We sell vacuum equipment to chemistry and teaching laboratories, where customers dry samples, run small distillations and rough out small vessels.
We need our own single-stage, oil-sealed rotary vane vacuum pump for the bench.

1. Volume and price: 2,000 a year, at a factory cost of no more than €450 each.
2. Pumping speed: at least 2 m³/h on a 50 Hz supply.
3. Vacuum: 0.5 mbar or better on a blanked inlet. It must also pump water vapour continuously at 30 mbar without it collecting in the oil. No corrosive gases.
4. Connections: inlet KF DN 16 to ISO 2861; exhaust to 10 mm bore hose.
5. Supply: 230 V, single phase, by an IEC 60320 C14 inlet. Live parts closed to a 1 mm wire; a 12 mm test finger must not reach anything that turns.
6. Size and mass: within 430 × 175 × 265 mm (length, width, height), and 14.5 kg without oil.
7. Carrying: by one hand. The pump is snatched up, so allow four times its weight, also when warm from running.
8. Duty: continuous, indoors, 12 to 40 °C, including a cold start.
9. Power failure: neither oil nor air may run back into the vessel for at least a minute.
10. Upkeep: oil level readable while running; oil changed without opening the pump, at most yearly in clean use. Vanes and outlet valve must be replaceable with the motor left in place.

We machine, grind, paint and assemble in house. Our regular suppliers cover castings, forgings, extrusions, sintered parts, plastics and rubber, sheet metal, springs, heat treatment, plating, motors and standard seals.

## Design

**Speed and swept volume**

I start with the motor, because its speed sets the size of everything else. For 2 m³/h at 1,440 rpm I need 2,000,000 / (60 × 1,440) = 23.1 cm³ a turn. A two-pole motor would halve that, but the smaller pump would still rub its vanes about 60% faster, in a machine that runs all day. A belt down to 700 rpm needs 48 cm³, and puts the motor beside the pump. The fan cowl alone is 156 mm across, which leaves 19 mm of the permitted width. So it is four poles, direct drive, everything in line: oil case, centre housing, motor, cowl.

I choose a 39 mm rotor, 20 mm long, in a 51 mm bore, with the axes 5.96 mm apart. Two vanes shut off two cells of about 13.5 cm³ each turn: 27 × 1,440 × 60 gives 2.33 m³/h. Three vanes would need separate blind slots and springs. Two share one slot broached straight through, with one spring between them.

At its furthest a vane stands 12 mm out of the rotor. One bar on 12 × 20 mm is 24 N, at a mean radius of 25.5 mm: about 0.6 N·m. A 180 W motor gives 180 / 151 = 1.2 N·m, so half is left for friction and cold oil.

**Holding a gap of 0.04 mm**

The rotor nearly touches the bore between inlet and outlet, and that gap decides the vacuum. If I hang the rotor on the motor's shaft, the motor's bearings and spigot set the gap. I give it its own 18 mm journals instead, in a bearing plate and a bearing cover. Their diametral play is 0.04 mm, so the rotor can rise 0.02 mm, half the gap. A cross coupling takes up the misalignment to the motor.

Plate, stator and cover are grey iron, the rotor nitrided steel. An aluminium stator would grow about 0.013 mm more than the rotor over 20 mm and 60 °C, a third of the 0.04 mm end play. Iron also gives a honed surface for the vanes. All three are turned from continuous-cast bar, then ground and honed, which needs no patterns.

Here the price decides something. Holding the gap by dowels alone means boring an offset true to about 0.01 mm across several pieces. I let the dowels pass freely through the stator, set it down on a 0.04 mm feeler, and lock it with two M4 screws. The dowels align only plate and cover. It costs a minute at the bench.

The vanes are phenolic laminate, 23 mm long and 5.92 mm thick. Their spring works between 27.4 and 29 mm from a free length of 33 mm, and presses with 6 to 8 N.

**Oil in, and no oil back**

Oil could be drawn in by the vacuum alone, but then the feed fades whenever the inlet is near atmosphere. I drive a small vane pump from the rotor's front end: 1.05 cm³ a turn, or 1.5 l/min. It feeds both journals, the vane roots and, through a 0.8 mm jet, the chamber.

When the pump stops under vacuum, the atmosphere pushes sump oil towards the vessel with 1 bar. A rubber ball in the feed is sprung to open at 1.5 bar, so it stays shut. A second ball relieves the feed at 0.5 bar, and outside pressure pushes that one onto its seat. This saves a separate inlet valve.

The outlet valve is an FKM cap on a 7 mm port. Its spring gives 0.5 N, and 0.5 / 38.5 mm² is 0.13 bar. A moulded hood above it seats the spring, limits the lift to 3 mm and turns the exhaust down, so that oil drops out. A bought 0.2 mm orifice lets a little air into the oil to cushion the valve.

**Water vapour**

Vapour must leave before it condenses, so I let air into the cell just after it shuts. A 0.8 mm jet should pass about 0.24 m³/h, a tenth of the swept volume. At 70 °C that carries 0.1 × 1,013 × 312 / (1,150 − 312) = 38 mbar of water. A ball valve stops the cell blowing back, and a rubber cap turned by hand opens and shuts the air.

**Castings, cooling and the carrying hand**

The case holds 0.4 l at its lower mark and 0.94 l at the upper, with a sight glass that spans both; I fill 0.8 l. It is pressure die-cast aluminium with 4 mm walls. The fins run fore and aft, which is both the way the die opens and the way the fan blows. The centre housing has a waist between its front wall and the motor flange, which no straight-drawing die can form. It is gravity die-cast round a sand core, then machined.

The handle is pressure die-cast aluminium on a single post. A second post would stand on the oil case, which has to come off for service. Four times the pump's weight puts 87 to 92 MPa into the handle. Glass-filled polyamide takes only about 75 MPa when warm, and a break would drop 13 kg; the aluminium yields at about 150 MPa and keeps that when warm. It also leads the pump's heat to the hand, so a rubber sleeve, 1.5 mm thick, is stretched over the grip, and the grip's deeper nose keeps it on. Two M6 screws hold the handle down. The post has two ribs behind it.

Inlet flange and ballast stub are turned. They share one pattern of laser-cut fork that holds them down and stops them turning; one shape used twice also serves the price. The cowl is drawn steel with 8 mm square holes. The terminal box is flame-retardant PC-ABS. I buy the motor, KF clamp, shaft seals, O-rings, balls, feet, mains inlet and fasteners.

**Order of assembly**

The seal sleeve goes into the housing, then the motor with its drive coupling, then the cowl. With the pump standing on its cowl, I half fill the coupling room with oil and add cross coupling, bearing plate, rotor and vanes. The stator is set on its feeler, and the cover is pulled down by two M6 × 65 screws that hold the whole unit. Oil pump, outlet valve and hood follow, then the case on its seal with four M5 screws from behind. Feet, inlet, ballast, handle and wiring finish it.

**Check against the brief**

- Cost: not costed; quotes for 2,000 a year must be added up against the €450 before release. The feeler setting, bar stock and shared fork serve it. The motor works against it: its shaft end, spigot and terminal saddle are to special order.
- Speed: to be tested; the swept volume is 2.33 m³/h, a sixth over the need.
- Vacuum and vapour: to be tested. I expect 0.3 mbar, and 38 mbar of water once the pump is at 70 °C. The 30 mbar needs about 66 °C, so the running temperature must be measured in a 12 °C room; if it stays lower, the ballast jet must grow.
- Connections: met, KF 16 and barbs for 10 mm hose.
- Supply: C14 inlet, met. Wire and finger protection to be tested; the grille's 8 mm holes are smaller than the finger.
- Size: met, 387 × 156 × 240 mm within 430 × 175 × 265 mm. Mass: 13.1 kg against 14.5 kg, not yet shown, because 5.7 kg of it is assumed for the special motor; its supplier must confirm that.
- Carrying: to be tested. Four times the weight is 515 N dry and about 540 N with 0.8 l of oil, for which I estimate 87 to 92 MPa in the handle. The aluminium yields at about 150 MPa, cold or warm, and 150 / 92 leaves a factor of 1.6. A die casting can hide pores, so it needs a pull test, cold and warm. How hot the sleeve gets, and the bare metal next to the post, must be measured too. The motor also puts the balance point about 50 mm behind the case joint, at the post, so the pump hangs motor-low. That stays open: grip and post must be rearranged to bring the hand over the balance point.
- Continuous duty and cold start: to be tested, at 40 and 12 °C. The 1.2 N·m is running torque, and with only a run capacitor the motor starts with less; its starting torque must first be checked against the drag of cold oil.
- Power failure: to be tested with the ballast shut. With it open the need is missed, because air can enter through the jet. The user must close the cap or a tap. Since nobody may be near, a solenoid valve that is shut without current must be added before release, to close the ballast air when the motor loses its supply; its place and price have to be worked out. The failure must then be tested with the ballast open too, because the 8 mm drilling below the valve, about 84 mm long, still holds some 4 cm³ of air that can leak in. The model doesn't have the solenoid valve yet.
- Upkeep: the window, drain plug and filling through the outlet's hole meet the first part; the yearly interval is to be tested. Four case screws and the unit's own screws free vanes and valve with the motor in place: met. The shaft seal in the sleeve does need the motor off.

design.py (build123d, millimetres) builds the pieces and their assembly, and ends with product, the parts list, where each made piece names the folder of its shop programs. Its other words: bodies: what moves as one, the first standing still; joins: how the copies of a body hold; joints: a tree, each at 0 in the pose drawn; holds_by: the pair that keeps a setting, or hand, or load; stops: copies that meet at the end of a range; followers: pushed along until they touch; springs: their two ends; order: each copy with the way it comes from, and how far; show: about six seconds of the product at work; yearly: how many are made in a year; spec: the ratings, loads, sizes and flows of such a product; harnesses: wires and cables with their ends, holds and runs, cut to length; fills: oil, gas, sand, potting or vacuum in a vessel, not drawn; tolerances: datums, sizes and fits that matter, by piece. Part 1 of 3:

FILE: design.py
"""Single-stage oil-sealed rotary vane vacuum pump, 2.3 m3/h."""
from math import cos, radians, sin, sqrt, tan

from build123d import *


# Castings stand in the product's frame; x = 0 is the joint of oil case and centre housing.
AXIS = 85
HALF_W, BOTTOM, TOP, DECK = 70, 24.5, 185, 177  # the deck is the housing's milled top
PLINTH_Z, RAIL_Y, RAIL_W = 12.5, 51, 16
FOOT_D, FOOT_H, FOOT_X, RAIL_END = 20, 15, 84, 94
CASE_SCREWS = [(s * 64, z) for z in (47.5, 129) for s in (1, -1)]
CASE_SCREW_X = 5

# Oil case
CASE_L, CASE_FLANGE, CASE_WALL, CASE_DRAFT = 144, 9, 4, 1
TANK_Y, TANK_Z0, TANK_Z1 = 57, 26.5, 173.5  # the tank's outside at the front
FIN_PITCH, FIN_MID, GAP_FRONT, GAP_REAR = 16.25, 104.5, 13, 10.8
WINDOW_Y, WINDOW_Z, SLOT_W, SLOT_H = 31, 86.5, 15, 74
GLASS_W, GLASS_H, GLASS_T, GASKET_T, GASKET_SET = 25, 85, 3, 2, 1.6
WINDOW_SCREWS = [(u, v) for u in (-17, 17) for v in (-26, 26)]
WINDOW_PLATE, WINDOW_PORT, WINDOW_PORT_Z = (42, 88, 3), (15, 8), 33
WINDOW_STACK = GLASS_T + 2 * GASKET_SET
WINDOW_HOLE = 2.85, 7.6, 0.6  # mouth, depth and draft of a cored hole for a DIN 7500 M3 screw
LABEL_Y, LABEL, LABEL_SINK = -13.5, (58, 76, 0.5), 0.7
LEVEL_TICKS, LEVEL_LINE = (60, 114.5), 21  # 0.4 l at the lower, 0.94 l at the upper
DRAIN, DRAIN_SINK, DRAIN_BOSS, DRAIN_THREAD = (-45.5, 36.5), 3.5, 14.5, 12
OUTLET, OUTLET_PAD, PAD_X, PAD_Y = (-115, 40), 176, (-131, -89), 27
PAD_STEPS = (PAD_Y, OUTLET_PAD), (TANK_Y, OUTLET_PAD - 1.5)  # the second clears the far rib
RIB_GAP_X = (-135, -111)
G14, G14_PITCH, G14_CORE, SEAL_T, SEAL_SET = 13.16, 1.337, 11.8, 1.5, 1.2  # ISO 228 G1/4 and its flat seal
TAG, TAG_HOLE = (38, 29, 0.5), 19

# Centre housing
WALL_T, DECK_L, DECK_UNDER, HOUSING_DRAFT = 9, 38, 164, 1.5
BELL_R, BELL_END, FLANGE_R, FLANGE_T, SPIGOT_D, SPIGOT_L = (58, 61.5), 53, 70, 5, 116, 3
HUB_D, HUB_L, COUPLING_ROOM = 80, 20, 22
TIE_R, TIE_ANGLES, LUG_X = 68, (31.5, 148.5, 270), 39
PORT_X, PORT_Y, HANDLE_SCREW_Y = 20, 46, 23
UNIT_SEAT, WEEP_X, WEEP_GUTTER = 2, 34.5, 16  # a recess centres the pump unit
STUB_D, STUB_SEAT, COLLAR_D, COLLAR_T, COLLAR_SINK, KEY_D, KEY_FLAT = 18, 8, 28, 3, 2.9, 21, 9.25
FORK, FORK_PLAY, FORK_SCREWS = (31, 38, 3), 0.15, [(u, v) for u in (-11.5, 11.5) for v in (-15, 15)]  # the clamping plates
INLET_DRILL, BALLAST_DRILL, DRILL_END_X = 10, 8, 10
CASE_SEAL, CASE_SEAL_Z, CASE_GROOVE = (117, 150, 8), 99, (3.3, 1.9)
GROOVE_W, GROOVE_DEPTH = 2.6, 1.5  # for O-rings of 2 mm cord
TRAY_X, TRAY_Y, TRAY_Z, TRAY, FELT_T = 24, 25, 16, (28, 82, 1), 6

# Pump unit, seen from the front: X to the right, Y up, Z forward from its seat in the housing
ROTOR_D, ROTOR_L, JOURNAL, BORE, SEALING_GAP, PLAY = 39, 20, 18, 51, 0.04, 0.04
OFFSET = (BORE - ROTOR_D) / 2 - SEALING_GAP  # two cells of 13.5 cm3 a turn: 2.3 m3/h at 1440 rpm
UNIT_D, PLATE_T, COVER_T, COVER_L, BOSS_D, UNIT_RING = 88, 16, 18, 44, 53, 74
COVER_Z = PLATE_T + ROTOR_L
UNIT_SCREWS, DOWELS, DOWEL_DEPTH = [(-31.5, -6), (31.5, -6)], [(-32, 4), (32, 4)], 7
DOWEL_SLIP = 4.02  # the cover slides on the dowels, which are tight in the plate
SEAL_D, SEAL_W, SEAL_SEAT, SEAL_LEAD, SHAFT_LEAD = 28, 6, 6.5, (0.4, 1), (1, 1.8)  # lead-ins to ISO 6194: across, along
VANE_PLAY = 0.08  # laminate grows with heat and oil
VANE_T, VANE_L, VANE_HOLE = 6, 23, (3, 12)
OIL_RING, NECK_D = 2, 16  # each bearing's chamfer and its journal's relief form a ring of oil, which the vane slot opens into
TONGUE_W, TONGUE_L, REAR_JOURNAL, FRONT_JOURNAL, END_GAP = 6, 4, 17, 11, 0.5
CROSS_D, CROSS_L, COUPLING_L, COUPLING_COLLAR, SHAFT_D, SHAFT_HOLE = 20, 11, 36, (26, 10), 11, 23
SLEEVE_D, SLEEVE_T, SLEEVE_NOSE, SLEEVE_NOSE_L, SLEEVE_MOUTH, SLEEVE_SEAT = 55, 5, 34, 6, 35.4, 9
INLET_POCKET, INLET_POCKET_L, STATOR_SINK = 12, 13, 6
VALVE_X, VALVE_PORT, WELL_D, VALVE_SEAT, STATOR_FLAT, VALVE_LIFT = 8, 7, 14, 27, 41, 3
GUTTER_X, GUTTER_Y, GUTTER_W, CHANNEL_W, CHANNEL_DEPTH = 12.5, 39, 3, 5, 3
SEPARATOR, SEPARATOR_WALL, SPRING_SEAT, VALVE_T, VALVE_PILOT = (50, 19, 16), 2, 2, 4, 1
OIL_ROTOR_D, OIL_BORE, OIL_OFFSET, OIL_DEPTH, HUB_PLAY = 34, 36.5, 1.2, 6, 0.03  # 1.05 cm3 a turn
OIL_VANE_T, OIL_VANE_L, OIL_VANE_HOLE = 4, 17, (2.3, 7)
OIL_PHASE = 45  # the oil pump delivers most while the main vanes part
KIDNEY_R, KIDNEY_W, KIDNEY_DEPTH, KIDNEYS = 20.5, 8, 3, ((14, 55), (125, 166))
OIL_X, OIL_Y, OIL_Z, OIL_PORT, SUCTION_D, SPOT_Y, SPOT_D, BALL_SEAT = 21, 4, 10, 4.5, 6, 34, 14, 8
FEED_D, JET, JET_D, SPILL_Y = 3.5, (19, 9.5), 0.8, -20.5
OIL_GROOVE, DRAIN_DEPTH, VENT_DEPTH, SCREW_RING = 2.5, 0.5, 0.2, 8
OIL_HUB = COVER_L - OIL_DEPTH - FRONT_JOURNAL - END_GAP
BALL_D, BALL_PORT, BALLAST_SEAT, BALL_POCKET, SPRING_POCKET, BALLAST_JET = 5.5, 4, (8, 4), (6.5, 10), (4.5, 14), 0.8
LID_T, PRESS = 2.9, 0.02
PLUG_THREAD, PLUG_STEM, BALL_LIFT, RELIEF = 10, 12, 1.5, 2

# Handle, inlet and ballast
COVER_EDGE, COVER_PEAK, COVER_REAR, HANDLE_WALL = 186, 192, 39.5, 3
GRIP_X, GRIP_TOP, GRIP_W, POST_X, POST, POST_BLEND = (-57, 48), (234, 239), 20, 35.5, (8, 22, 62.5), 8
POST_BACK, POST_RIB, POST_RIB_Y, POST_MID = 54, (3.2, 54), 3.4, 208.5  # two ribs behind the post, for four times the pump's weight
HANDLE_FLOOR, HANDLE_HOLE, WASHER = 5, 6.8, (6.4, 12, 1.6)
GRIP_SLEEVE, GRIP_SLEEVE_END, GRIP_SQUEEZE = 1.5, 27, 0.2  # rubber keeps the pump's heat from the hand
KF_D, KF_RECESS, KF_RIM, KF_WEB, KF_FACE, INLET_BORE = 30, 17.2, 3, 3.9, 24, 14  # ISO 2861 KF16
BALLAST_D, BALLAST_L, BALLAST_HOLE_Z, BALLAST_TURN, FOAM_D, FOAM_FREE, FOAM_T, FOAM_Z = 17, 26.5, 15.5, 200, 8, 9, 6, 4

# Motor: Z runs back from the bell
FRAME_R, FIN_R, FRAME_L, FIN_STEP, SADDLE = 62, 74.5, 124, 9.35, 67
TIE_HEAD, COWL_Z, COWL_D, COWL_L, COWL_T, COWL_CORNER = 141, 127, 156, 62, 1, 24
COWL_ANGLES, COWL_SCREW_Z, COWL_NOTCH, COWL_PLAY = (36, 144, 203, 337), 10, 2, 0.4
GRILLE = [(u, v) for u in range(-45, 46, 10) for v in range(-45, 46, 10) if u * u + v * v < 48 ** 2]
GRILLE_HOLE, GRILLE_CORNER = 8, 1
BOX_X, BOX, BOX_WALL, BOX_DRAFT, BOX_LID_T = 118, (110, 112, 56), 2.5, 1, 3.5
BOX_SCREWS = [(u, v) for u in (-34, 34) for v in (-16, 16)]
LID_SCREWS = [(u, v) for u in (-52, 52) for v in (-53, 53)]
MAINS_CUT, MAINS_Z, MAINS_SCREW_X, EARTH = (48, 28), 30, 30, (-16, -7)

PITCH = {4: 0.7, 5: 0.8, 6: 1, 8: 1.25}
CORE = {4: 3.3, 5: 4.2, 6: 5, 8: 6.8}
UP, DOWN, BACK, FORTH, NEAR, FAR = (0, 0, 1), (0, 0, -1), (1, 0, 0), (-1, 0, 0), (0, -1, 0), (0, 1, 0)
BASE = (Align.CENTER, Align.CENTER, Align.MIN)
CUT = Mode.SUBTRACT
PUMP = Plane((UNIT_SEAT, 0, AXIS), x_dir=(0, -1, 0), z_dir=FORTH).location
MOTOR = Plane((BELL_END, 0, AXIS), x_dir=(0, 1, 0), z_dir=BACK).location


def polar(r, angle):
    return r * cos(radians(angle)), r * sin(radians(angle))


def slope(angle):
    return tan(radians(angle))


def vane_root(bore, offset, slot, length, angle=0):
    """From the rotor's axis to the root of a vane whose round tip touches the bore."""
    tip, (across, along) = (slot - VANE_PLAY) / 2, polar(offset, angle)
    return sqrt((bore / 2 - tip) ** 2 - across ** 2) - along + tip - length


INLET_PORT, BALLAST_PORT = polar(26, 150), polar(22, 10)
STATOR_SCREWS = [polar(31, a) for a in (35, 125)]
OIL_LID_SCREWS = [polar(22.5, a) for a in (90, 210, 330)]
SLEEVE_SCREWS = [polar(22, a) for a in (90, 210, 330)]
# Slanted drillings from the front oil ring: to the room behind the retention ball, and to the relief valve's seat
FEEDS = [(Vector(OIL_X, y).normalized() * (JOURNAL + OIL_RING) / 2 + (0, 0, OIL_RING / 2), Vector(OIL_X, y, OIL_Z)) for y in (15, -4)]
SEAL_DRAIN = [polar(r, 170) for r in (SEAL_D / 2 - 2, OIL_ROTOR_D / 2 - 0.4)]  # from the oil pump's seal to its suction side
PRIMING_VENT = [(OIL_X + 1, OIL_Y), (BOSS_D / 2, -10)]  # lets air out of the delivery side, and little oil
# Oil that the exhaust brings overflows the valve's well along the gutter and falls into the coupling room, whatever the sump's level.
# The way out rises, so the room stays half full.
COUPLING_FEED = [polar(r, 72) for r in (COUPLING_ROOM / 2 - 3, UNIT_D / 2 - 3)]
COUPLING_SPILL = [polar(r, 175) for r in (COUPLING_ROOM / 2 - 2, UNIT_D / 2 + 4)]
TIES = [polar(TIE_R, a) for a in TIE_ANGLES]
# Slanted drillings from the two seats on the deck to the ports behind the bearing plate
DRILLINGS = [(d, Vector(PORT_X, y, DECK - STUB_SEAT), Vector(DRILL_END_X, -u, AXIS + v))
             for d, y, (u, v) in ((INLET_DRILL, PORT_Y, INLET_PORT), (BALLAST_DRILL, -PORT_Y, BALLAST_PORT))]
WEEP_GUTTER_AT = WEEP_X - 3, 0, AXIS - (SPIGOT_D + 1 - WEEP_GUTTER) / 2
VANE_ROOT = vane_root(BORE, OFFSET, VANE_T, VANE_L)
OIL_ROOTS = [vane_root(OIL_BORE, OIL_OFFSET, OIL_VANE_T, OIL_VANE_L, OIL_PHASE + a) for a in (0, 180)]
BALL_RISE = sqrt(BALL_D ** 2 - BALL_PORT ** 2) / 2  # of a ball's centre over its seat
BALL_TOP = BALL_RISE + 2  # where a spring sits on it
VALVE_BORE_L = SPOT_Y - BALL_SEAT - 0.3 * (CORE[8] - BALL_PORT)  # the drill's point cones the seat
PLUG_PIN = SPOT_Y + 1 - PLUG_STEM - BALL_SEAT - BALL_RISE - BALL_D / 2 - BALL_LIFT
# wire, outside, active coils, free length, fitted length
VANE_SPRING = 0.5, 2.8, 36, 33, 2 * (VANE_ROOT + VANE_HOLE[1])  # 6 to 8 N; oil under the vanes adds 18
OIL_VANE_SPRING = 0.35, 2.1, 26, 21, sum(OIL_ROOTS) + 2 * OIL_VANE_HOLE[1]  # 5 N
VALVE_SPRING = 0.45, 7, 10, 16, STATOR_FLAT + SPRING_SEAT - VALVE_SEAT - VALVE_T  # lifts at 0.13 bar
RETENTION_SPRING = 0.45, 4.6, 11, 15.2, SPOT_Y + 1 - PLUG_STEM - BALL_SEAT - BALL_TOP  # holds 1.5 bar
RELIEF_SPRING = 0.35, 4.4, 11, 14.6, RETENTION_SPRING[4]  # keeps the bearings at 0.5 bar, and so the oil pump at 2
BALLAST_SPRING = 0.25, 4.2, 8, 9, SPRING_POCKET[1] - BALLAST_SEAT[1] - BALL_TOP  # lifts at 0.16 bar


def at_z(spots, z):
    return [(u, v, z) for u, v in spots]


def at_x(spots, x, lift=0):
    return [(x, u, v + lift) for u, v in spots]


def mirrored(half):
    return [*half, *[(-u, v) for u, v in reversed(half) if u]]


def turned(*profile):
    """The outline (r, z) revolved about Z."""
    with BuildPart() as part:
        with BuildSketch(Plane.XZ):
            Polygon(*profile, align=None)
        revolve(axis=Axis.Z)
    return part.part


def prism(plane, outline, length, draft=0, radius=0):
    """The outline drawn off the plane; it narrows by the draft."""
    with BuildPart() as part:
        with BuildSketch(plane) as sketch:
            Polygon(*outline, align=None)
            if radius:
                fillet(sketch.vertices(), radius)
        face, way = sketch.sketch.face(), plane.z_dir * length
        add(extrude(face if face.normal_at().dot(way) > 0 else -face, abs(length), taper=draft, mode=Mode.PRIVATE))
    return part.part


def oblong(w, h, u=0, v=0):
    return [(u - w / 2, v - h / 2), (u + w / 2, v - h / 2), (u + w / 2, v + h / 2), (u - w / 2, v + h / 2)]


def lofted(*sections, radius=0):
    """A ruled body through outlines (x, [(y, z), ...])."""
    with BuildPart() as part:
        for x, outline in sections:
            with BuildSketch(Plane.YZ.offset(x)) as sketch:
                Polygon(*outline, align=None)
                if radius:
                    fillet(sketch.vertices(), radius)
        loft(ruled=True)
    return part.part


def pegs(spots, way, d, length, draft=0, mode=Mode.ADD):
    with Locations(*[Plane(spot, z_dir=way) for spot in spots]):
        if draft:
            Cone(d / 2, d / 2 - length * slope(draft), length, align=BASE, mode=mode)
        else:
            Cylinder(d / 2, length, align=BASE, mode=mode)


def holes(spots, way, d, depth, draft=0):
    pegs(spots, way, d, depth, draft, CUT)


def drilled(spot, way, d, depth):
    """A drilling whose point ends in another one."""
    holes([spot], way, d, depth)
    with Locations(Plane(Vector(spot) + Vector(way) * depth, z_dir=way)):
        Cone(d / 2, 0, 0.3 * d, align=BASE, mode=CUT)


def tapped(spots, way, d, depth):
    holes(spots, way, d, depth)
    holes(spots, way, CORE[d], depth + 3 * PITCH[d])


def ring(inside, outside, height):
    return turned((inside / 2, 0), (outside / 2, 0), (outside / 2, height), (inside / 2, height))


def ring_groove(spot, way, bore):
    with Locations(Plane(spot, z_dir=way)):
        add(ring(bore + 2 - GROOVE_W, bore + 2 + GROOVE_W, GROOVE_DEPTH), mode=CUT)


def oil_groove(place, path, depth, width=OIL_GROOVE):
    with BuildPart(mode=Mode.PRIVATE) as groove:
        with BuildSketch():
            for a, b in zip(path, path[1:]):
                SlotCenterPoint((Vector(a) + Vector(b)) / 2, b, width)
        extrude(amount=depth)
    add(place * groove.part, mode=CUT)


def tongue(z):
    """Two flats from z upward leave a driving tongue along Y."""
    with Locations(*[(s * ((TONGUE_W - PLAY) / 2 + 5), 0, z) for s in (1, -1)]):
        Box(10, JOURNAL, TONGUE_L, align=BASE, mode=CUT)


def shaft_end(r, z):
    """Outline (r, z) of a driving end at z: its milled edges pass inside the seal's lip, which a cone then opens."""
    return [(r - SHAFT_LEAD[0], z), (r - SHAFT_LEAD[0], z + TONGUE_L), (r, z + TONGUE_L + SHAFT_LEAD[1])]


def seal_seat(z, way, depth=SEAL_SEAT):
    """Outline (r, z) of a shaft seal's seat from its mouth at z."""
    return [(SEAL_D / 2 + SEAL_LEAD[0], z), (SEAL_D / 2, z + way * SEAL_LEAD[1]), (SEAL_D / 2, z + way * depth)]


def bearing_mouth(z, way):
    return [(JOURNAL / 2 + OIL_RING, z), (JOURNAL / 2 - 0.1, z + way * (OIL_RING + 0.1))]


def bored(outline):
    add(turned((0, outline[0][1]), *outline, (0, outline[-1][1])), mode=CUT)


def gutter(length):
    add(prism(Plane.XY, oblong(GUTTER_W, 10, GUTTER_X, GUTTER_Y + 5), length), mode=CUT)


# ---- Castings

JOINT = [(RAIL_Y + RAIL_W / 2, PLINTH_Z), (RAIL_Y + RAIL_W / 2, BOTTOM), (HALF_W - 5, BOTTOM), (HALF_W, BOTTOM + 6)]
SHOULDER = [(HALF_W, DECK + 2), (HALF_W - 6, TOP)]


def case_outside(stock=0):
    """The die casting's outer form, with stock on its joint face."""
    front, rear = -CASE_L, -CASE_FLANGE
    grow = (CASE_L - CASE_FLANGE) * slope(CASE_DRAFT)
    with BuildPart() as case:
        add(prism(Plane.YZ, mirrored(JOINT[2:] + SHOULDER), front, CASE_DRAFT))
        fillet([e for e in case.edges().group_by(Axis.X)[0] if e.center().Z > TANK_Z0 + 1], 4)
        ends = (front, GAP_FRONT, 0), (rear, GAP_REAR, grow)
        add([lofted(*[(x, oblong(20, gap, s * (TANK_Y + g + 10), FIN_MID + k * FIN_PITCH)) for x, gap, g in ends], radius=1)
             for s in (1, -1) for k in range(-4, 5)], mode=CUT)
        add([lofted(*[(x, oblong(gap, 20, k * FIN_PITCH, TANK_Z1 + g + 10)) for x, gap, g in ends], radius=1)
             for k in range(-3, 4)], mode=CUT)
        add(prism(Plane.YZ, oblong(2 * RAIL_Y, 15, 0, PLINTH_Z + 7.5), -6, CASE_DRAFT))
        if stock:
            add(prism(Plane.YZ, mirrored(JOINT + SHOULDER), stock))
        # the outlet's pad runs on to the flange, so that it draws
        add(prism(Plane.YZ.offset(PAD_X[0]), oblong(30, 5, 2.5 * FIN_PITCH, OUTLET_PAD - 2.2), rear - PAD_X[0], -0.6))
        for s in (1, -1):
            add(prism(Plane.YZ, oblong(RAIL_W, 16, s * RAIL_Y, PLINTH_Z + 8), -RAIL_END, CASE_DRAFT))
        pegs(at_x(CASE_SCREWS, rear), FORTH, 9.5, 10, 2)
        pegs(at_x([DRAIN], front), BACK, 22, rear - front, -0.7)
        face = Plane.YZ.offset(front)
        add(prism(face, oblong(85, 33, -1, 145.5), LABEL_SINK, 10, 1), mode=CUT)
        add(prism(face, oblong(LABEL[0] + 2, LABEL[1] + 2, LABEL_Y, WINDOW_Z), LABEL_SINK, 10, 2), mode=CUT)
        add(prism(face, oblong(21, 78, WINDOW_Y, WINDOW_Z), 2, 5, 2), mode=CUT)
        with BuildSketch(face), Locations((WINDOW_Y, WINDOW_Z)):
            SlotOverall(SLOT_H, SLOT_W, rotation=90)
        extrude(amount=CASE_WALL, taper=3, mode=CUT)
        holes(at_x([DRAIN], front), BACK, 18, DRAIN_SINK - 0.5, 5)
        holes(at_x([DRAIN], front), BACK, 11, DRAIN_BOSS, 2.5)
    return case.part


def case_room(stock=0):
    """What the core forms."""
    floor = CASE_WALL - CASE_L
    inside = oblong(2 * (TANK_Y - CASE_WALL), TANK_Z1 - TANK_Z0 - 2 * CASE_WALL, 0, (TANK_Z0 + TANK_Z1) / 2)
    screws = [(WINDOW_Y + u, WINDOW_Z + v) for u, v in WINDOW_SCREWS]
    with BuildPart() as room:
        add(prism(Plane.YZ.offset(floor), inside, stock - floor, -0.8, 3))
        fillet(room.edges().group_by(Axis.X)[0], 0.9)
        holes(at_x([DRAIN], floor), BACK, 22, DRAIN_BOSS - CASE_WALL, 3)
        holes(at_x(screws, floor), BACK, 8, WINDOW_STACK, 4)
        for grow, draft, mode in ((7, 4, CUT), (1, -4, Mode.ADD)):  # a rim round the glass
            add(prism(Plane.YZ.offset(floor), oblong(GLASS_W + grow, GLASS_H + grow, WINDOW_Y, WINDOW_Z), WINDOW_STACK, draft, 4 + grow / 2), mode=mode)
        pegs(at_x(screws, floor + WINDOW_STACK), FORTH, *WINDOW_HOLE)
        # flange and corner ribs are cored from the joint face, outside the seal
        slots = [oblong(4, z1 - z0, s * CASE_SCREWS[0][0], (z0 + z1) / 2) for s in (1, -1) for z0, z1 in ((34, 42), (54, 122), (136, 175))]
        for slot in [*slots, oblong(110, 4, 0, TOP - 5)]:
            add(prism(Plane.YZ.offset(stock), slot, -6 - stock, 3, 1.5))
        pegs(at_x(CASE_SCREWS, stock), FORTH, 3.8, 10, 2)
        for rib, d, depth in (((62.7, 29.4), 4.6, 16), ((60.5, TOP - 5), 5.6, 26)):
            pegs(at_x(mirrored([rib]), stock), FORTH, d, depth + stock, 1)
    return room.part


def rail_pockets():
    """Coring under the rails"""
    with BuildPart() as pockets:
        for s in (1, -1):
            add(prism(Plane.XY.offset(PLINTH_Z), oblong(73.5, 9, -41.5, s * RAIL_Y), 12.5, 3, 2))
            pegs([(-FOOT_X, s * RAIL_Y, PLINTH_Z)], UP, 4.6, 13, 2)
            add(prism(Plane.XY.offset(PLINTH_Z), oblong(3, 8, -FOOT_X - 6.5, s * RAIL_Y), 10, 2, 1))
    return pockets.part


def foot_seats(x):
    """Both rails are milled flat and tapped for a foot."""
    feet = [(x, s * RAIL_Y, FOOT_H) for s in (1, -1)]
    with Locations(*[(x, y, 0) for x, y, _ in feet]):
        Box(FOOT_D + 2, RAIL_W + 2, FOOT_H, align=BASE, mode=CUT)
    tapped(feet, UP, 6, 8)


def make_oil_case():
    with BuildPart() as case:
        add(case_outside())
        add([case_room(), rail_pockets()], mode=CUT)
        for y, z in PAD_STEPS:
            add(prism(Plane.XY.offset(z), oblong(PAD_X[1] - PAD_X[0], 50, sum(PAD_X) / 2, y + 25), 10, radius=4), mode=CUT)
        with Locations((sum(RIB_GAP_X) / 2, -2.5 * FIN_PITCH, TANK_Z1 + 2)):
            Box(RIB_GAP_X[1] - RIB_GAP_X[0], 8, 10, align=BASE, mode=CUT)
        holes(at_z([OUTLET], OUTLET_PAD), DOWN, G14, 8)
        holes(at_x([DRAIN], -CASE_L), BACK, 19, DRAIN_SINK)
        holes(at_x([DRAIN], -CASE_L), BACK, G14, DRAIN_BOSS)
        tapped(at_x(CASE_SCREWS, 0), FORTH, 5, 13)
        foot_seats(-FOOT_X)
    return case.part


def housing_casting(stock=0):
    """The gravity die casting, with stock on joint face, hub and motor flange."""
    neck, end = BELL_END - FLANGE_T, BELL_END + stock
    axis = Plane((0, 0, AXIS), x_dir=(0, 1, 0), z_dir=BACK)
    with BuildPart() as housing:
        for s in (1, -1):
            add(prism(Plane.YZ, oblong(RAIL_W, 19, s * RAIL_Y, PLINTH_Z + 9.5), RAIL_END, 1))
        holes([(neck, 0, AXIS)], BACK, 2 * FIN_R + 2, RAIL_END, -1)  # the rails clear the motor's fins
        outline = mirrored(JOINT + SHOULDER[:1])
        add(prism(Plane.YZ, outline, WALL_T, HOUSING_DRAFT))
        if stock:
            add(prism(Plane.YZ, outline, -stock, HOUSING_DRAFT))
        add(prism(Plane.YZ, mirrored([(HALF_W, DECK_UNDER), SHOULDER[0]]), DECK_L, HOUSING_DRAFT))
        fillet([e for e in housing.edges().filter_by(Axis.Y) if abs(e.center().Z - DECK_UNDER) < 2], 3)
        for d, top, port in DRILLINGS:  # ribs that carry the drillings
            w = d / 2 + 5
            rib = [(port.Y - w, port.Z), (port.Y + w, port.Z), (top.Y + w, top.Z), (top.Y - w, top.Z)]
            add(prism(Plane.YZ, rib, PORT_X + w - 2, 2, 3))
        with Locations(axis):
            add(turned((53, WALL_T), (BELL_R[0], WALL_T), (BELL_R[1], neck), (FLANGE_R - 1, neck), (FLANGE_R, neck + 1),
                       (FLANGE_R - 0.15, end), (56.5, end)))
        fin = lofted((WALL_T, oblong(9, 2.8, BELL_R[0] + 0.5)), (neck, oblong(9, 3.4, BELL_R[1])), radius=1.2)
        add([Pos(0, 0, AXIS) * Rot(a, 0, 0) * fin for k in range(-5, 5) if k != 3 for a in (10 * k - 2, 182 - 10 * k)])
        lug = lofted((LUG_X, oblong(16, 10.4, TIE_R - 2.7)), (end, oblong(16.3, 11, TIE_R - 2.5)), radius=4.8)
        add([Pos(0, 0, AXIS) * Rot(a, 0, 0) * lug for a in TIE_ANGLES])
        holes(at_x(CASE_SCREWS[:2], neck), BACK, 16, FLANGE_T + stock, -2)  # the counterbore reaches the lower case screws
        pegs([(WALL_T, 0, AXIS)], BACK, HUB_D, HUB_L - WALL_T, 5)
        if stock:
            pegs([(HUB_L, 0, AXIS)], BACK, SLEEVE_D, stock, 5)
        pegs([(TRAY_X, s * TRAY_Y, TRAY_Z) for s in (1, -1)], UP, 10, 17, -2)
    return housing.part


def case_seal_path():
    with BuildSketch() as path:
        RectangleRounded(*CASE_SEAL)
    return path.sketch


def make_centre_housing():
    centre, seats = (0, 0, AXIS), [(PORT_X, s * PORT_Y, DECK) for s in (1, -1)]
    inlet, ballast = [(UNIT_SEAT, port.Y, port.Z) for _, _, port in DRILLINGS]
    with BuildPart() as housing:
        add(housing_casting())
        split(bisect_by=Plane.XY.offset(DECK), keep=Keep.BOTTOM)
        # pump side
        with BuildSketch(Plane.YZ), Locations((0, CASE_SEAL_Z)):
            for grow, mode in ((CASE_GROOVE[0], Mode.ADD), (-CASE_GROOVE[0], CUT)):
                RectangleRounded(CASE_SEAL[0] + grow, CASE_SEAL[1] + grow, CASE_SEAL[2] + grow / 2, mode=mode)
        extrude(amount=CASE_GROOVE[1], mode=CUT)
        holes([centre], BACK, UNIT_D, UNIT_SEAT)
        for spot, bore in ((inlet, 13), (ballast, 9), *[(p, SCREW_RING) for p in at_x(UNIT_SCREWS, UNIT_SEAT, AXIS)]):
            ring_groove(spot, BACK, bore)
        oil_groove(PUMP, COUPLING_FEED, -CHANNEL_DEPTH, CHANNEL_W)
        oil_groove(PUMP * Pos(0, 0, UNIT_SEAT), COUPLING_SPILL, -UNIT_SEAT - CHANNEL_DEPTH)
        holes([centre], BACK, COUPLING_ROOM, HUB_L)
        drilled(inlet, BACK, INLET_DRILL, DRILL_END_X - UNIT_SEAT + 3)
        holes([ballast], BACK, BALL_PORT, DRILL_END_X - UNIT_SEAT)
        holes(at_x(CASE_SCREWS, 0), BACK, 5.5, WALL_T)
        holes(at_x(CASE_SCREWS, CASE_SCREW_X), BACK, 9, WALL_T)
        tapped(at_x(UNIT_SCREWS, UNIT_SEAT, AXIS), BACK, 6, 12)
        # motor side
        holes([(BELL_END, 0, AXIS)], FORTH, SPIGOT_D, SPIGOT_L + 0.5)
        holes([(HUB_L, 0, AXIS)], BACK, SLEEVE_D + 1, 12)
        holes([(HUB_L, 0, AXIS)], FORTH, SLEEVE_NOSE, SLEEVE_NOSE_L + 0.5)
        holes([(HUB_L, 0, AXIS)], FORTH, SLEEVE_MOUTH, 2, 30)  # leads the O-ring in
        tapped(at_x(SLEEVE_SCREWS, HUB_L, AXIS), FORTH, 4, 9)
        holes(at_x(TIES, LUG_X, AXIS), BACK, 5, BELL_END - LUG_X)
        # deck and underside
        holes(seats, DOWN, COLLAR_D, COLLAR_SINK)
        holes(seats, DOWN, STUB_D + 2 * GROOVE_W, COLLAR_SINK + GROOVE_DEPTH)
        tapped([(x + u, y + v, z) for x, y, z in seats for u, v in FORK_SCREWS], DOWN, 4, 8)
        holes(seats, DOWN, STUB_D, STUB_SEAT)
        for d, top, port in DRILLINGS:
            way = (port - top).normalized()
            drilled(top - way * 2, way, d, (port - top).length + 4)
        holes([(PORT_X, s * HANDLE_SCREW_Y, DECK) for s in (1, -1)], DOWN, 6, DECK - DECK_UNDER)
        tapped([(TRAY_X, s * TRAY_Y, TRAY_Z) for s in (1, -1)], UP, 4, 10.5)
        holes([WEEP_GUTTER_AT], BACK, WEEP_GUTTER, BELL_END - WEEP_GUTTER_AT[0])
        holes([(WEEP_X, 0, TRAY_Z)], UP, 5, 18)  # from the bell's lowest place seepage drips on the felt
        foot_seats(FOOT_X)
    return housing.part


# ---- Handle

def cover_form(inset=0):
    """The hipped cover on the deck, or with an inset its hollow."""
    w, front = HALF_W - inset, inset
    with BuildPart() as cover:
        plan = [(front, 0), (front + 0.8, -w), (COVER_REAR - inset, -w), (GRIP_X[1] - 0.5 - inset, 0), (COVER_REAR - inset, w), (front + 0.8, w)]
        add(prism(Plane.XY.offset(DECK), plan, COVER_PEAK - DECK + 1, 1))
        for s in (1, -1):
            for spot, lean in (((0, 0, COVER_PEAK), (0, s * slope(5.4))), ((0, s * (HALF_W - 6), COVER_EDGE), (0, s)),
                               ((0, 0, COVER_EDGE), (-slope(30), s * slope(0.8)))):
                split(bisect_by=Plane(spot, z_dir=(*lean, 1)).offset(-inset), keep=Keep.BOTTOM)
        if not inset:
            fillet([e for e in cover.edges().filter_by(Axis.X) if abs(e.center().Y) > PORT_Y and e.center().Z > DECK + 1], 4)
    return cover.part


def grip_form(start, skin=0):
    """The grip from x = start, or with a skin the outside of its sleeve."""
    def outline(x, height):
        top = GRIP_TOP[0] + (GRIP_TOP[1] - GRIP_TOP[0]) * (x - front) / (rear - front)
        low = top - height
        return x, mirrored([(0, low - 0.5 - skin), (5 + 0.6 * skin, low + 0.5 - 0.9 * skin), (8.5 + skin, low + 5.5 - 0.4 * skin),
                            (GRIP_W / 2 + 1.2 * skin, top - 0.8 + 0.9 * skin), (0, top + skin)])

    front, rear = GRIP_X
    return lofted(outline(start, 18), outline(front + 5, 18), outline(front + 10, 15), outline(rear - POST[0] / 2, 14.5), radius=2.5 + skin)


def handle_outside():
    """Cover, post and grip as the two die halves form them, parted on y = 0."""
    front, rear = GRIP_X
    thick, width, height = POST
    with BuildPart() as post:
        with BuildSketch(Plane.XZ), Locations((rear - thick / 2, DECK)):
            RectangleRounded(thick, 2 * height, 3.2)
        extrude(amount=width / 2, both=True, taper=1)
        fillet([e for e in post.edges() if abs(e.center().Y) > 0.4 * width], 2)
        split(bisect_by=Plane.XY.offset(DECK))
        add(prism(Plane((0, 0, DECK), x_dir=NEAR, z_dir=UP), mirrored([(3.5, POST_X - POST_BLEND + 0.5), (6, POST_X), (9, rear - 6)]), 50.5))
        add([prism(Plane.YZ.offset(rear - 0.5), oblong(*POST_RIB, s * POST_RIB_Y, POST_MID), POST_BACK - rear + 0.5, 1) for s in (1, -1)])
        add(prism(Plane.YZ.offset(rear - 1), oblong(3.4, 3.2, 0, DECK + 1.6), POST_BACK - rear + 1))  # the gate's tab
        with BuildSketch(Plane.XZ), Locations((0, DECK + 30.6)):  # the hand's room, with round corners at the post
            RectangleRounded(2 * POST_X, 32.2, POST_BLEND)
        extrude(amount=width / 2, both=True, taper=-2, mode=CUT)
    with BuildPart() as handle:
        add(grip_form(front - 1))
        with BuildSketch(Plane.XZ), Locations((0, DECK)):
            Rectangle(-2 * front, 3 * height)
        extrude(amount=GRIP_W, both=True, taper=1, mode=Mode.INTERSECT)
        slot = [(front + 3, 223.5), (rear - 9, 228.3), (rear - 9, 234.3), (front + 3, 229.5)]
        add([prism(Plane.XZ.offset(s * 11), slot, -s * 9.2, 2, 1.5) for s in (1, -1)], mode=CUT)
        add([post.part, cover_form()])
    return handle.part


def handle_under():
    """What the lower slide forms: the cover's hollow, and the holes"""
    ports = [(PORT_X, s * PORT_Y, DECK) for s in (1, -1)]
    screws = [(PORT_X, s * HANDLE_SCREW_Y, DECK) for s in (1, -1)]
    with BuildPart() as room:
        add(cover_form(HANDLE_WALL))
        holes(screws, UP, 13, 16, -3)
        holes([(x, y, z + FORK[2] + 0.6) for x, y, z in screws], UP, 18, 12, -3)
        for rib in (oblong(60, 3.5, PORT_X, -5.5), oblong(60, 3.5, PORT_X, 5.5), oblong(3, 2 * HANDLE_SCREW_Y, PORT_X), oblong(20, 12, POST_X + 13)):
            add(prism(Plane.XY.offset(DECK), rib, 16, -0.7), mode=CUT)
        for port, d in zip(ports, (KF_D + 1, 23)):
            pegs([port], UP, d, 16, 1)
        pegs([(PORT_X + 12, -PORT_Y, DECK)], UP, 3, 16, 1)  # the ballast is open when the cap's arrow points at this notch
        pegs(screws, UP, HANDLE_HOLE, HANDLE_FLOOR, 1)
        pegs([(GRIP_X[0] + 4.5, 0, DECK)], UP, 5.5, 44.5, 1)  # the grip's nose
    return room.part


def handle_counterbores():
    with BuildPart() as pins:
        pegs([(PORT_X, s * HANDLE_SCREW_Y, DECK + HANDLE_FLOOR) for s in (1, -1)], UP, WASHER[1] + 0.4, 12, -1)
    return pins.part


def handle_back():
    """The post is cored from behind"""
    back, z = Plane.YZ.offset(GRIP_X[1]), POST_MID
    with BuildPart() as room:
        for outline, depth in ((oblong(3.4, 55, 0, z), 8), (oblong(3.4, 4.5, 0, z + 16), 12.5), (oblong(3.4, 9.5, 0, z - 22), 10.5),
                               (oblong(2.8, 55, 6.5, z), 4.5), (oblong(2.8, 55, -6.5, z), 4.5)):
            add(prism(back, outline, -depth, 1, 1))
    return room.part


def make_handle():
    with BuildPart() as handle:
        add(handle_outside())
        add([handle_under(), handle_counterbores(), handle_back()], mode=CUT)
    return handle.part


def make_grip_sleeve():
    """Its bore is smaller than the grip, so that the rubber stays put; the grip's nose keeps it on."""
    with BuildPart() as sleeve:
        add(grip_form(GRIP_X[0] - GRIP_SLEEVE, GRIP_SLEEVE))
        add(grip_form(GRIP_X[0], -GRIP_SQUEEZE), mode=CUT)
        split(bisect_by=Plane.YZ.offset(GRIP_SLEEVE_END), keep=Keep.BOTTOM)
    return sleeve.part


# ---- Pump unit

def make_bearing_plate():
    with BuildPart() as plate:
        add(ring(JOURNAL, UNIT_D - 2 * PLAY, PLATE_T))
        chamfer(plate.edges().group_by(Axis.Z)[0].sort_by(SortBy.LENGTH)[-1], 0.4)
        bored(seal_seat(0, 1))
        bored(bearing_mouth(PLATE_T, -1))
        ring_groove((0, 0, PLATE_T), DOWN, UNIT_RING)
        holes(at_z(UNIT_SCREWS, 0), UP, 6.6, PLATE_T)
        holes(at_z(DOWELS, PLATE_T), DOWN, 4, DOWEL_DEPTH)
        holes(at_z(DOWELS, PLATE_T), DOWN, 3.8, DOWEL_DEPTH + 1)
        tapped(at_z(STATOR_SCREWS, PLATE_T), DOWN, 4, 7.5)
        holes(at_z([INLET_PORT], 0), UP, INLET_DRILL, PLATE_T)
        for step in (BALLAST_SEAT, BALL_POCKET, SPRING_POCKET):
            holes(at_z([BALLAST_PORT], 0), UP, *step)
        holes(at_z([BALLAST_PORT], 0), UP, BALLAST_JET, PLATE_T)  # it meters 0.24 m3/h, a tenth of the swept volume
        gutter(PLATE_T)
    return plate.part


def make_ballast_seat():
    """Pressed into the bearing plate, it shuts ball and spring in."""
    with BuildPart() as seat:
        Cylinder((BALLAST_SEAT[0] + PRESS) / 2, BALLAST_SEAT[1], align=BASE)
        chamfer(seat.edges().group_by(Axis.Z)[-1], 0.3)
        Hole(BALL_PORT / 2)
    return seat.part


def make_stator():
    valve, sink = [(VALVE_X, STATOR_FLAT, ROTOR_L / 2)], (0, -1, 0)
    with BuildPart() as stator:
        Cylinder(UNIT_D / 2, ROTOR_L, align=BASE)
        split(bisect_by=Plane.XZ.offset(-STATOR_FLAT))
        holes([(0, -OFFSET, 0)], UP, BORE, ROTOR_L)
        holes(at_z(UNIT_SCREWS, 0), UP, 6.6, ROTOR_L)
        # The dowels pass freely: the stator is set down on a feeler at the sealing line, and its own two screws keep it there.
        holes(at_z(DOWELS + STATOR_SCREWS, 0), UP, 4.5, ROTOR_L)
        holes(at_z(STATOR_SCREWS, ROTOR_L), DOWN, 7.5, STATOR_SINK)
        gutter(ROTOR_L / 2)
        holes(at_z([INLET_PORT], 0), UP, INLET_POCKET, INLET_POCKET_L)
        holes(valve, sink, WELL_D, STATOR_FLAT - VALVE_SEAT)
        holes(valve, sink, VALVE_PORT, STATOR_FLAT)
        tapped([(-VALVE_X, STATOR_FLAT, ROTOR_L / 2)], sink, 4, 11)
    return stator.part


def make_bearing_cover():
    air = [(-OIL_X, SPOT_Y, OIL_Z)]
    with BuildPart() as cover:
        add(ring(JOURNAL, UNIT_D, COVER_T))
        add(ring(JOURNAL, BOSS_D, COVER_L))
        bored(bearing_mouth(0, 1))
        ring_groove((0, 0, 0), UP, UNIT_RING)
        holes(at_z(UNIT_SCREWS, 0), UP, 6.6, COVER_T)
        holes(at_z(DOWELS, 0), UP, DOWEL_SLIP, DOWEL_DEPTH)
        holes(at_z(DOWELS, 0), UP, 3.8, DOWEL_DEPTH + 1)
        # oil pump chamber, its two kidney ports and the seal behind it
        holes([(0, -OIL_OFFSET, COVER_L)], DOWN, OIL_BORE, OIL_DEPTH)
        bored(seal_seat(COVER_L - OIL_DEPTH, -1))
        with BuildSketch(Plane((0, -OIL_OFFSET, COVER_L))):
            for start, end in KIDNEYS:
                SlotArc(Edge.make_circle(KIDNEY_R, start_angle=start, end_angle=end), KIDNEY_W)
        extrude(amount=-KIDNEY_DEPTH, mode=CUT)
        holes([(s * OIL_X, OIL_Y, COVER_L) for s in (1, -1)], DOWN, OIL_PORT, COVER_L - OIL_Z + 1)
        oil_groove(Pos(0, 0, COVER_L - OIL_DEPTH), SEAL_DRAIN, -DRAIN_DEPTH)
        oil_groove(Pos(0, 0, COVER_L), PRIMING_VENT, -VENT_DEPTH)
        tapped(at_z(OIL_LID_SCREWS, COVER_L), DOWN, 4, 8.5)
        # retention valve above, relief valve below
        for s in (1, -1):
            spot, way = (OIL_X, s * SPOT_Y, OIL_Z), (0, -s, 0)
            holes([spot, (-OIL_X, s * SPOT_Y, OIL_Z)], (0, s, 0), SPOT_D, 10)
            holes([spot], way, 8, PLUG_THREAD + 1)
            holes([spot], way, 8.2, RELIEF)
            drilled(spot, way, CORE[8], VALVE_BORE_L)
            drilled(spot, way, BALL_PORT, SPOT_Y - OIL_Y + 1)
        holes([(OIL_X, SPILL_Y, OIL_Z)], UP, BALL_PORT, COVER_T)
        # oil rises from the sump, and air comes down from the silencer nozzle
        drilled((-OIL_X, -SPOT_Y, OIL_Z), FAR, SUCTION_D, SPOT_Y + 9)
        holes(air, NEAR, CORE[4], SPOT_Y)
        holes(air, NEAR, 4, 8)
        holes(air, NEAR, 5, RELIEF)
        # to the journals and the vanes' roots, and by a jet into the shut cell
        for start, end in FEEDS:
            way = (end - start).normalized()
            drilled(start - way * 2, way, FEED_D, (end - start).length + 2)
        holes(at_z([JET], 0), UP, JET_D, OIL_Z)
    return cover.part


ROTOR_ENDS = -ROTOR_L / 2 - REAR_JOURNAL - TONGUE_L, ROTOR_L / 2 + FRONT_JOURNAL + TONGUE_L
SLOT_L = ROTOR_L + 2 * OIL_RING - 0.4


def make_rotor():
    j, end, (rear, front) = (JOURNAL - PLAY) / 2, (ROTOR_L - PLAY) / 2, ROTOR_ENDS
    shoulder = [(ROTOR_D / 2, end), (NECK_D / 2, end), (NECK_D / 2, end + OIL_RING), (j, end + OIL_RING)]
    with BuildPart() as rotor:
        add(turned((0, rear), *shaft_end(j, rear), *[(r, -z) for r, z in reversed(shoulder)], *shoulder,
                   (j, front - 1.5), (j - 0.5, front), (0, front)))
        Box(ROTOR_D, VANE_T, SLOT_L, mode=CUT)
        tongue(rear)
        tongue(front - TONGUE_L)
    return rotor.part


def sprung_vane(slot, length, room, hole):
    with BuildPart() as vane:
        with BuildSketch():
            SlotOverall(2 * length, slot - VANE_PLAY)
            split(bisect_by=Plane.YZ)
        extrude(amount=(room - VANE_PLAY) / 2, both=True)
        holes([(0, 0, 0)], BACK, *hole)
    return vane.part


def make_vane():
    return sprung_vane(VANE_T, VANE_L, ROTOR_L, VANE_HOLE)


def make_oil_pump_vane():
    return sprung_vane(OIL_VANE_T, OIL_VANE_L, OIL_DEPTH, OIL_VANE_HOLE)


def make_oil_pump_rotor():
    hub, top = (JOURNAL - HUB_PLAY) / 2, OIL_DEPTH - VANE_PLAY
    with BuildPart() as rotor:
        add(turned((0, -OIL_HUB), *shaft_end(hub, -OIL_HUB), (hub, 0), (OIL_ROTOR_D / 2, 0), (OIL_ROTOR_D / 2, top), (0, top)))
        Box(OIL_BORE, OIL_VANE_T, OIL_DEPTH, rotation=(0, 0, OIL_PHASE), align=BASE, mode=CUT)
        with Locations((0, 0, -OIL_HUB)):
            Box(TONGUE_W, JOURNAL, TONGUE_L, align=BASE, mode=CUT)
    return rotor.part


def make_oil_pump_lid():
    with BuildPart() as lid:
        Cylinder(BOSS_D / 2, LID_T, align=BASE)
        holes(at_z(OIL_LID_SCREWS, 0), UP, 4.5, LID_T)
    return lid.part


VALVE_PLUG = [(1.7, -PLUG_STEM - PLUG_PIN), (1.7, -PLUG_STEM), (2.8, -PLUG_STEM), (2.8, -PLUG_THREAD), (3.2, -PLUG_THREAD),
              (4, 0.8 - PLUG_THREAD), (4, 0), (6, 0), (6, 4)]
PLUG_SLOT = 1.5


def make_valve_plug():
    with BuildPart() as plug:
        add(turned((0, -PLUG_STEM - PLUG_PIN), *VALVE_PLUG, (0, 4)))
        with Locations((0, 0, 4)):
            Box(12, PLUG_SLOT, 2 * PLUG_SLOT, mode=CUT)
    return plug.part


def make_valve_cap():
    """Alike on both sides: one pilot centres the spring, the other dips into the port."""
    with BuildPart() as cap:
        Cylinder(5.2, VALVE_T, align=BASE)
        with PolarLocations(WELL_D / 2 - 1.4, 4):  # guide ribs
            Cylinder(1.2, VALVE_T, align=BASE)
        pegs([(0, 0, 0)], DOWN, 5.8, VALVE_PILOT, 20)
        pegs([(0, 0, VALVE_T)], UP, 5.8, VALVE_PILOT, 20)
    return cap.part


def separator_outside():
    height = SEPARATOR[2]
    with BuildPart() as box:
        add(prism(Plane.XY, oblong(*SEPARATOR[:2]), height, 1, 3))
        with Locations((-VALVE_X, 0, height)):
            add(turned((0, 0), (4.5, 0), (2.4, -2.1), (2.2, -height), (0, -height)), mode=CUT)
        holes([(VALVE_X, 0, height)], DOWN, 4.6, height - SPRING_SEAT - SEPARATOR_WALL, 1)
    return box.part


def separator_room():
    w, (length, width, height) = SEPARATOR_WALL, SEPARATOR
    with BuildPart() as room:
        add(prism(Plane.XY, oblong(length - 2 * w, width - 2 * w), height - w, 1, 1.5))
        holes([(-VALVE_X, 0, 0)], UP, 9, height, -2)
        holes([(VALVE_X, 0, SPRING_SEAT)], UP, 8, height, -1)
    return room.part


def make_oil_separator():
    """A hood over the outlet valve: it seats the spring, stops the cap, and turns the exhaust down at both ends."""
    with BuildPart() as box:
        add(separator_outside())
        add(separator_room(), mode=CUT)
        pegs([(VALVE_X, 0, SPRING_SEAT)], DOWN, 4, VALVE_SPRING[4] - VALVE_PILOT - VALVE_LIFT, 1)
    return box.part


def make_cross_coupling():
    with BuildPart() as cross:
        Cylinder(CROSS_D / 2, CROSS_L, align=BASE)
        Box(TONGUE_W + PLAY, CROSS_D, TONGUE_L, align=BASE, mode=CUT)
        with Locations((0, 0, CROSS_L - TONGUE_L)):
            Box(CROSS_D, TONGUE_W + PLAY, TONGUE_L, align=BASE, mode=CUT)
    return cross.part


def make_drive_coupling():
    """It is pushed home against the motor shaft's shoulder, which leaves the cross coupling 1 mm of float."""
    with BuildPart() as coupling:
        add(turned((0, 0), *shaft_end(JOURNAL / 2, 0), (JOURNAL / 2, COUPLING_L), (0, COUPLING_L)))
        pegs([(0, 0, COUPLING_L)], DOWN, *COUPLING_COLLAR)
        holes([(0, 0, COUPLING_L)], DOWN, SHAFT_D, SHAFT_HOLE)
        holes([(0, 0, COUPLING_L)], DOWN, SHAFT_D - 0.2, SHAFT_HOLE + 1)
        holes([(0, 0, COUPLING_L - COUPLING_COLLAR[1] / 2)], BACK, 5, COUPLING_COLLAR[0])
        tongue(0)
    return coupling.part


SLEEVE_GROOVE = SLEEVE_NOSE - 3, -4.5, 2.65  # diameter, start, width


def make_seal_sleeve():
    with BuildPart() as sleeve:
        Cylinder(SLEEVE_D / 2, SLEEVE_T, align=BASE)
        pegs([(0, 0, 0)], DOWN, SLEEVE_NOSE - PLAY, SLEEVE_NOSE_L)
        with Locations((0, 0, SLEEVE_GROOVE[1])):
            add(ring(SLEEVE_GROOVE[0], SLEEVE_NOSE, SLEEVE_GROOVE[2]), mode=CUT)
        bored(seal_seat(-SLEEVE_NOSE_L, 1, SLEEVE_SEAT))
        Hole(JOURNAL / 2 + 0.5)
        holes(at_z(SLEEVE_SCREWS, 0), UP, 4.5, SLEEVE_T)
    return sleeve.part


def spring(wire, outside, coils, free, fitted):
    return ring(outside - 2 * wire, outside, fitted)


def make_vane_spring():
    return spring(*VANE_SPRING)


def make_valve_spring():
    return spring(*VALVE_SPRING)


def make_retention_spring():
    return spring(*RETENTION_SPRING)


def make_relief_spring():
    return spring(*RELIEF_SPRING)


def make_oil_vane_spring():
    return spring(*OIL_VANE_SPRING)


def make_ballast_spring():
    return spring(*BALLAST_SPRING)


# ---- Inlet, gas ballast, outlet

# Spigot, collar and key of both stubs; the collar stands 0.1 over the deck, so its clamping plate presses it metal to metal
STUB_FOOT = [(STUB_D / 2 - 0.55, -COLLAR_T - 4), (STUB_D / 2 - 0.05, -COLLAR_T - 3), (STUB_D / 2 - 0.05, -COLLAR_T),
             (COLLAR_D / 2 - 0.1, -COLLAR_T), (COLLAR_D / 2 - 0.1, 0), (KEY_D / 2, 0), (KEY_D / 2, FORK[2])]
KF_BACK = KF_RIM + (KF_D - STUB_D) / 2 * slope(15)
CAP_Z, CAP_GRIP_Z, CAP_TOP = 5.5, 19, 29
BEAD_Z, BEAD_W, BEAD_D = 8, 2, 15.6  # the cap's bead and its groove


def key_flat(turn=0):
    with Locations(Rot(0, 0, turn) * Pos(KEY_FLAT + 2, 0)):
        Box(4, KEY_D, FORK[2], align=BASE, mode=CUT)


def make_clamping_plate():
    """A fork that holds a stub down by its collar and keeps it from turning"""
    with BuildPart() as plate:
        with BuildSketch() as outline:
            Rectangle(*FORK[:2])
            with Locations((KEY_FLAT + FORK_PLAY - FORK[0] / 2, 0)):
                Rectangle(FORK[0], KEY_D + 2 * FORK_PLAY, mode=CUT)
            with Locations((0, HANDLE_SCREW_Y - PORT_Y)):  # clears the handle's boss
                Circle(7.2, mode=CUT)
            fillet(outline.vertices(), 2)
            with Locations(*FORK_SCREWS):
                Circle(2.25, mode=CUT)
        extrude(amount=FORK[2])
    return plate.part


def make_inlet_flange():
    with BuildPart() as flange:
        add(turned((0, STUB_FOOT[0][1]), *STUB_FOOT, (STUB_D / 2, FORK[2]), (STUB_D / 2, KF_FACE - KF_BACK), (KF_D / 2, KF_FACE - KF_RIM),
                   (KF_D / 2, KF_FACE), (0, KF_FACE)))
        key_flat()
        Hole(INLET_BORE / 2)
        holes([(0, 0, KF_FACE)], DOWN, KF_RECESS, 2.5)
    return flange.part


def make_ballast_stub():
    with BuildPart() as stub:
        add(turned((0, STUB_FOOT[0][1]), *STUB_FOOT, (BALLAST_D / 2, FORK[2]), (BALLAST_D / 2, BALLAST_L - 2), (BALLAST_D / 2 - 1, BALLAST_L),
                   (0, BALLAST_L)))
        with Locations((0, 0, BEAD_Z)):
            add(ring(BEAD_D, BALLAST_D, BEAD_W), mode=CUT)
        key_flat(-BALLAST_TURN)
        Hole(2.5)
        holes([(0, 0, FOAM_Z)], UP, FOAM_D, BALLAST_L)
        holes([(0, 0, BALLAST_HOLE_Z)], FORTH, 2, BALLAST_D)
    return stub.part

def ballast_cap_outside():
    with BuildPart() as cap:
        add(turned((0, CAP_Z), (10.3, CAP_Z), (10.3, CAP_GRIP_Z), (12, CAP_GRIP_Z), (12, CAP_TOP - 1), (11, CAP_TOP), (0, CAP_TOP)))
        holes(at_z([polar(12.3, 15 * k) for k in range(24)], CAP_GRIP_Z), UP, 1.8, 10)
        arrow = mirrored([(0, 10), (3.5, 4), (1.5, 4), (1.5, -10)])
        add(Rot(0, 0, 90 - BALLAST_TURN) * prism(Plane.XY.offset(CAP_TOP), arrow, -0.7), mode=CUT)
    return cap.part


def ballast_cap_room():
    """The bore is 0.4 under the stub, so that the rubber seals and stays set"""
    r = BALLAST_D / 2 - 0.2
    return turned((0, CAP_Z - 0.5), (r, CAP_Z - 0.5), (r, BEAD_Z), (BEAD_D / 2, BEAD_Z + 0.7), (BEAD_D / 2, BEAD_Z + BEAD_W - 0.3),
                  (r, BEAD_Z + BEAD_W), (r, BALLAST_L), (0, BALLAST_L))


def make_ballast_cap():
    with BuildPart() as cap:
        add(ballast_cap_outside())
        add(ballast_cap_room(), mode=CUT)
        holes([(0, 0, BALLAST_HOLE_Z)], BACK, 4, 12)
    return cap.part


def make_foam_insert():
    with BuildPart() as foam:
        Cylinder(FOAM_FREE / 2, FOAM_T, align=BASE)
    return foam.part


NOZZLE_L, NOZZLE_THREAD, NOZZLE_HEX, BARB_PITCH = 39.5, 8, 13, 7.25


def nozzle_outside():
    barbs = [(r, NOZZLE_L - (k + n) * BARB_PITCH) for k in range(4) for r, n in ((4.8, 0), (5.8, 1))]  # for 10 mm hose
    with BuildPart() as nozzle:
        add(turned((0, NOZZLE_L), *barbs, (5.8, 3), (9.5, 2), (9.5, 0), (G14 / 2, 0), (G14 / 2, -NOZZLE_THREAD), (0, -NOZZLE_THREAD)))
        with BuildSketch(Plane.XY.offset(2)):
            RegularPolygon(NOZZLE_HEX / 2, 6, major_radius=False)
        extrude(amount=NOZZLE_L - 4 * BARB_PITCH - 2)
    return nozzle.part


def nozzle_bore():
    return turned((0, -NOZZLE_THREAD), (3.8, -NOZZLE_THREAD), (3.2, NOZZLE_L), (0, NOZZLE_L))


def make_outlet_nozzle():
    with BuildPart() as nozzle:
        add(nozzle_outside())
        add(nozzle_bore(), mode=CUT)
    return nozzle.part


# ---- Flat pieces

def blank(w, h, t, radius=2):
    return prism(Plane.XY, oblong(w, h), t, radius=radius)


TAG_AT = sum(PAD_X) / 2, PAD_Y + TAG[1] / 2 + 0.5


def make_outlet_tag():
    with BuildPart() as tag:
        add(blank(*TAG))
        holes([(OUTLET[0] - TAG_AT[0], OUTLET[1] - TAG_AT[1], 0)], UP, TAG_HOLE, TAG[2])
    return tag.part


TICK_X = 3.5 - LABEL[0] / 2
TICKS = [line for v, s in zip((z - WINDOW_Z for z in LEVEL_TICKS), (1, -1))
         for line in (((TICK_X - 2.5, v), (TICK_X + 2.5, v)), ((TICK_X, v), (TICK_X, v + s * LEVEL_LINE)))]


def make_rating_plate():
    with BuildPart() as plate:
        add(blank(*LABEL))
        for (u0, v0), (u1, v1) in TICKS:
            with Locations(((u0 + u1) / 2, (v0 + v1) / 2, LABEL[2])):
                Box(abs(u1 - u0) or 0.3, abs(v1 - v0) or 0.3, 0.6, mode=CUT)
    return plate.part


def make_sight_glass():
    return blank(GLASS_W, GLASS_H, GLASS_T, 4)


def make_window_gasket():
    with BuildPart() as gasket:
        with BuildSketch():
            RectangleRounded(GLASS_W, GLASS_H, 4)
            SlotOverall(SLOT_H, SLOT_W, rotation=90, mode=CUT)
        extrude(amount=GASKET_T)
    return gasket.part
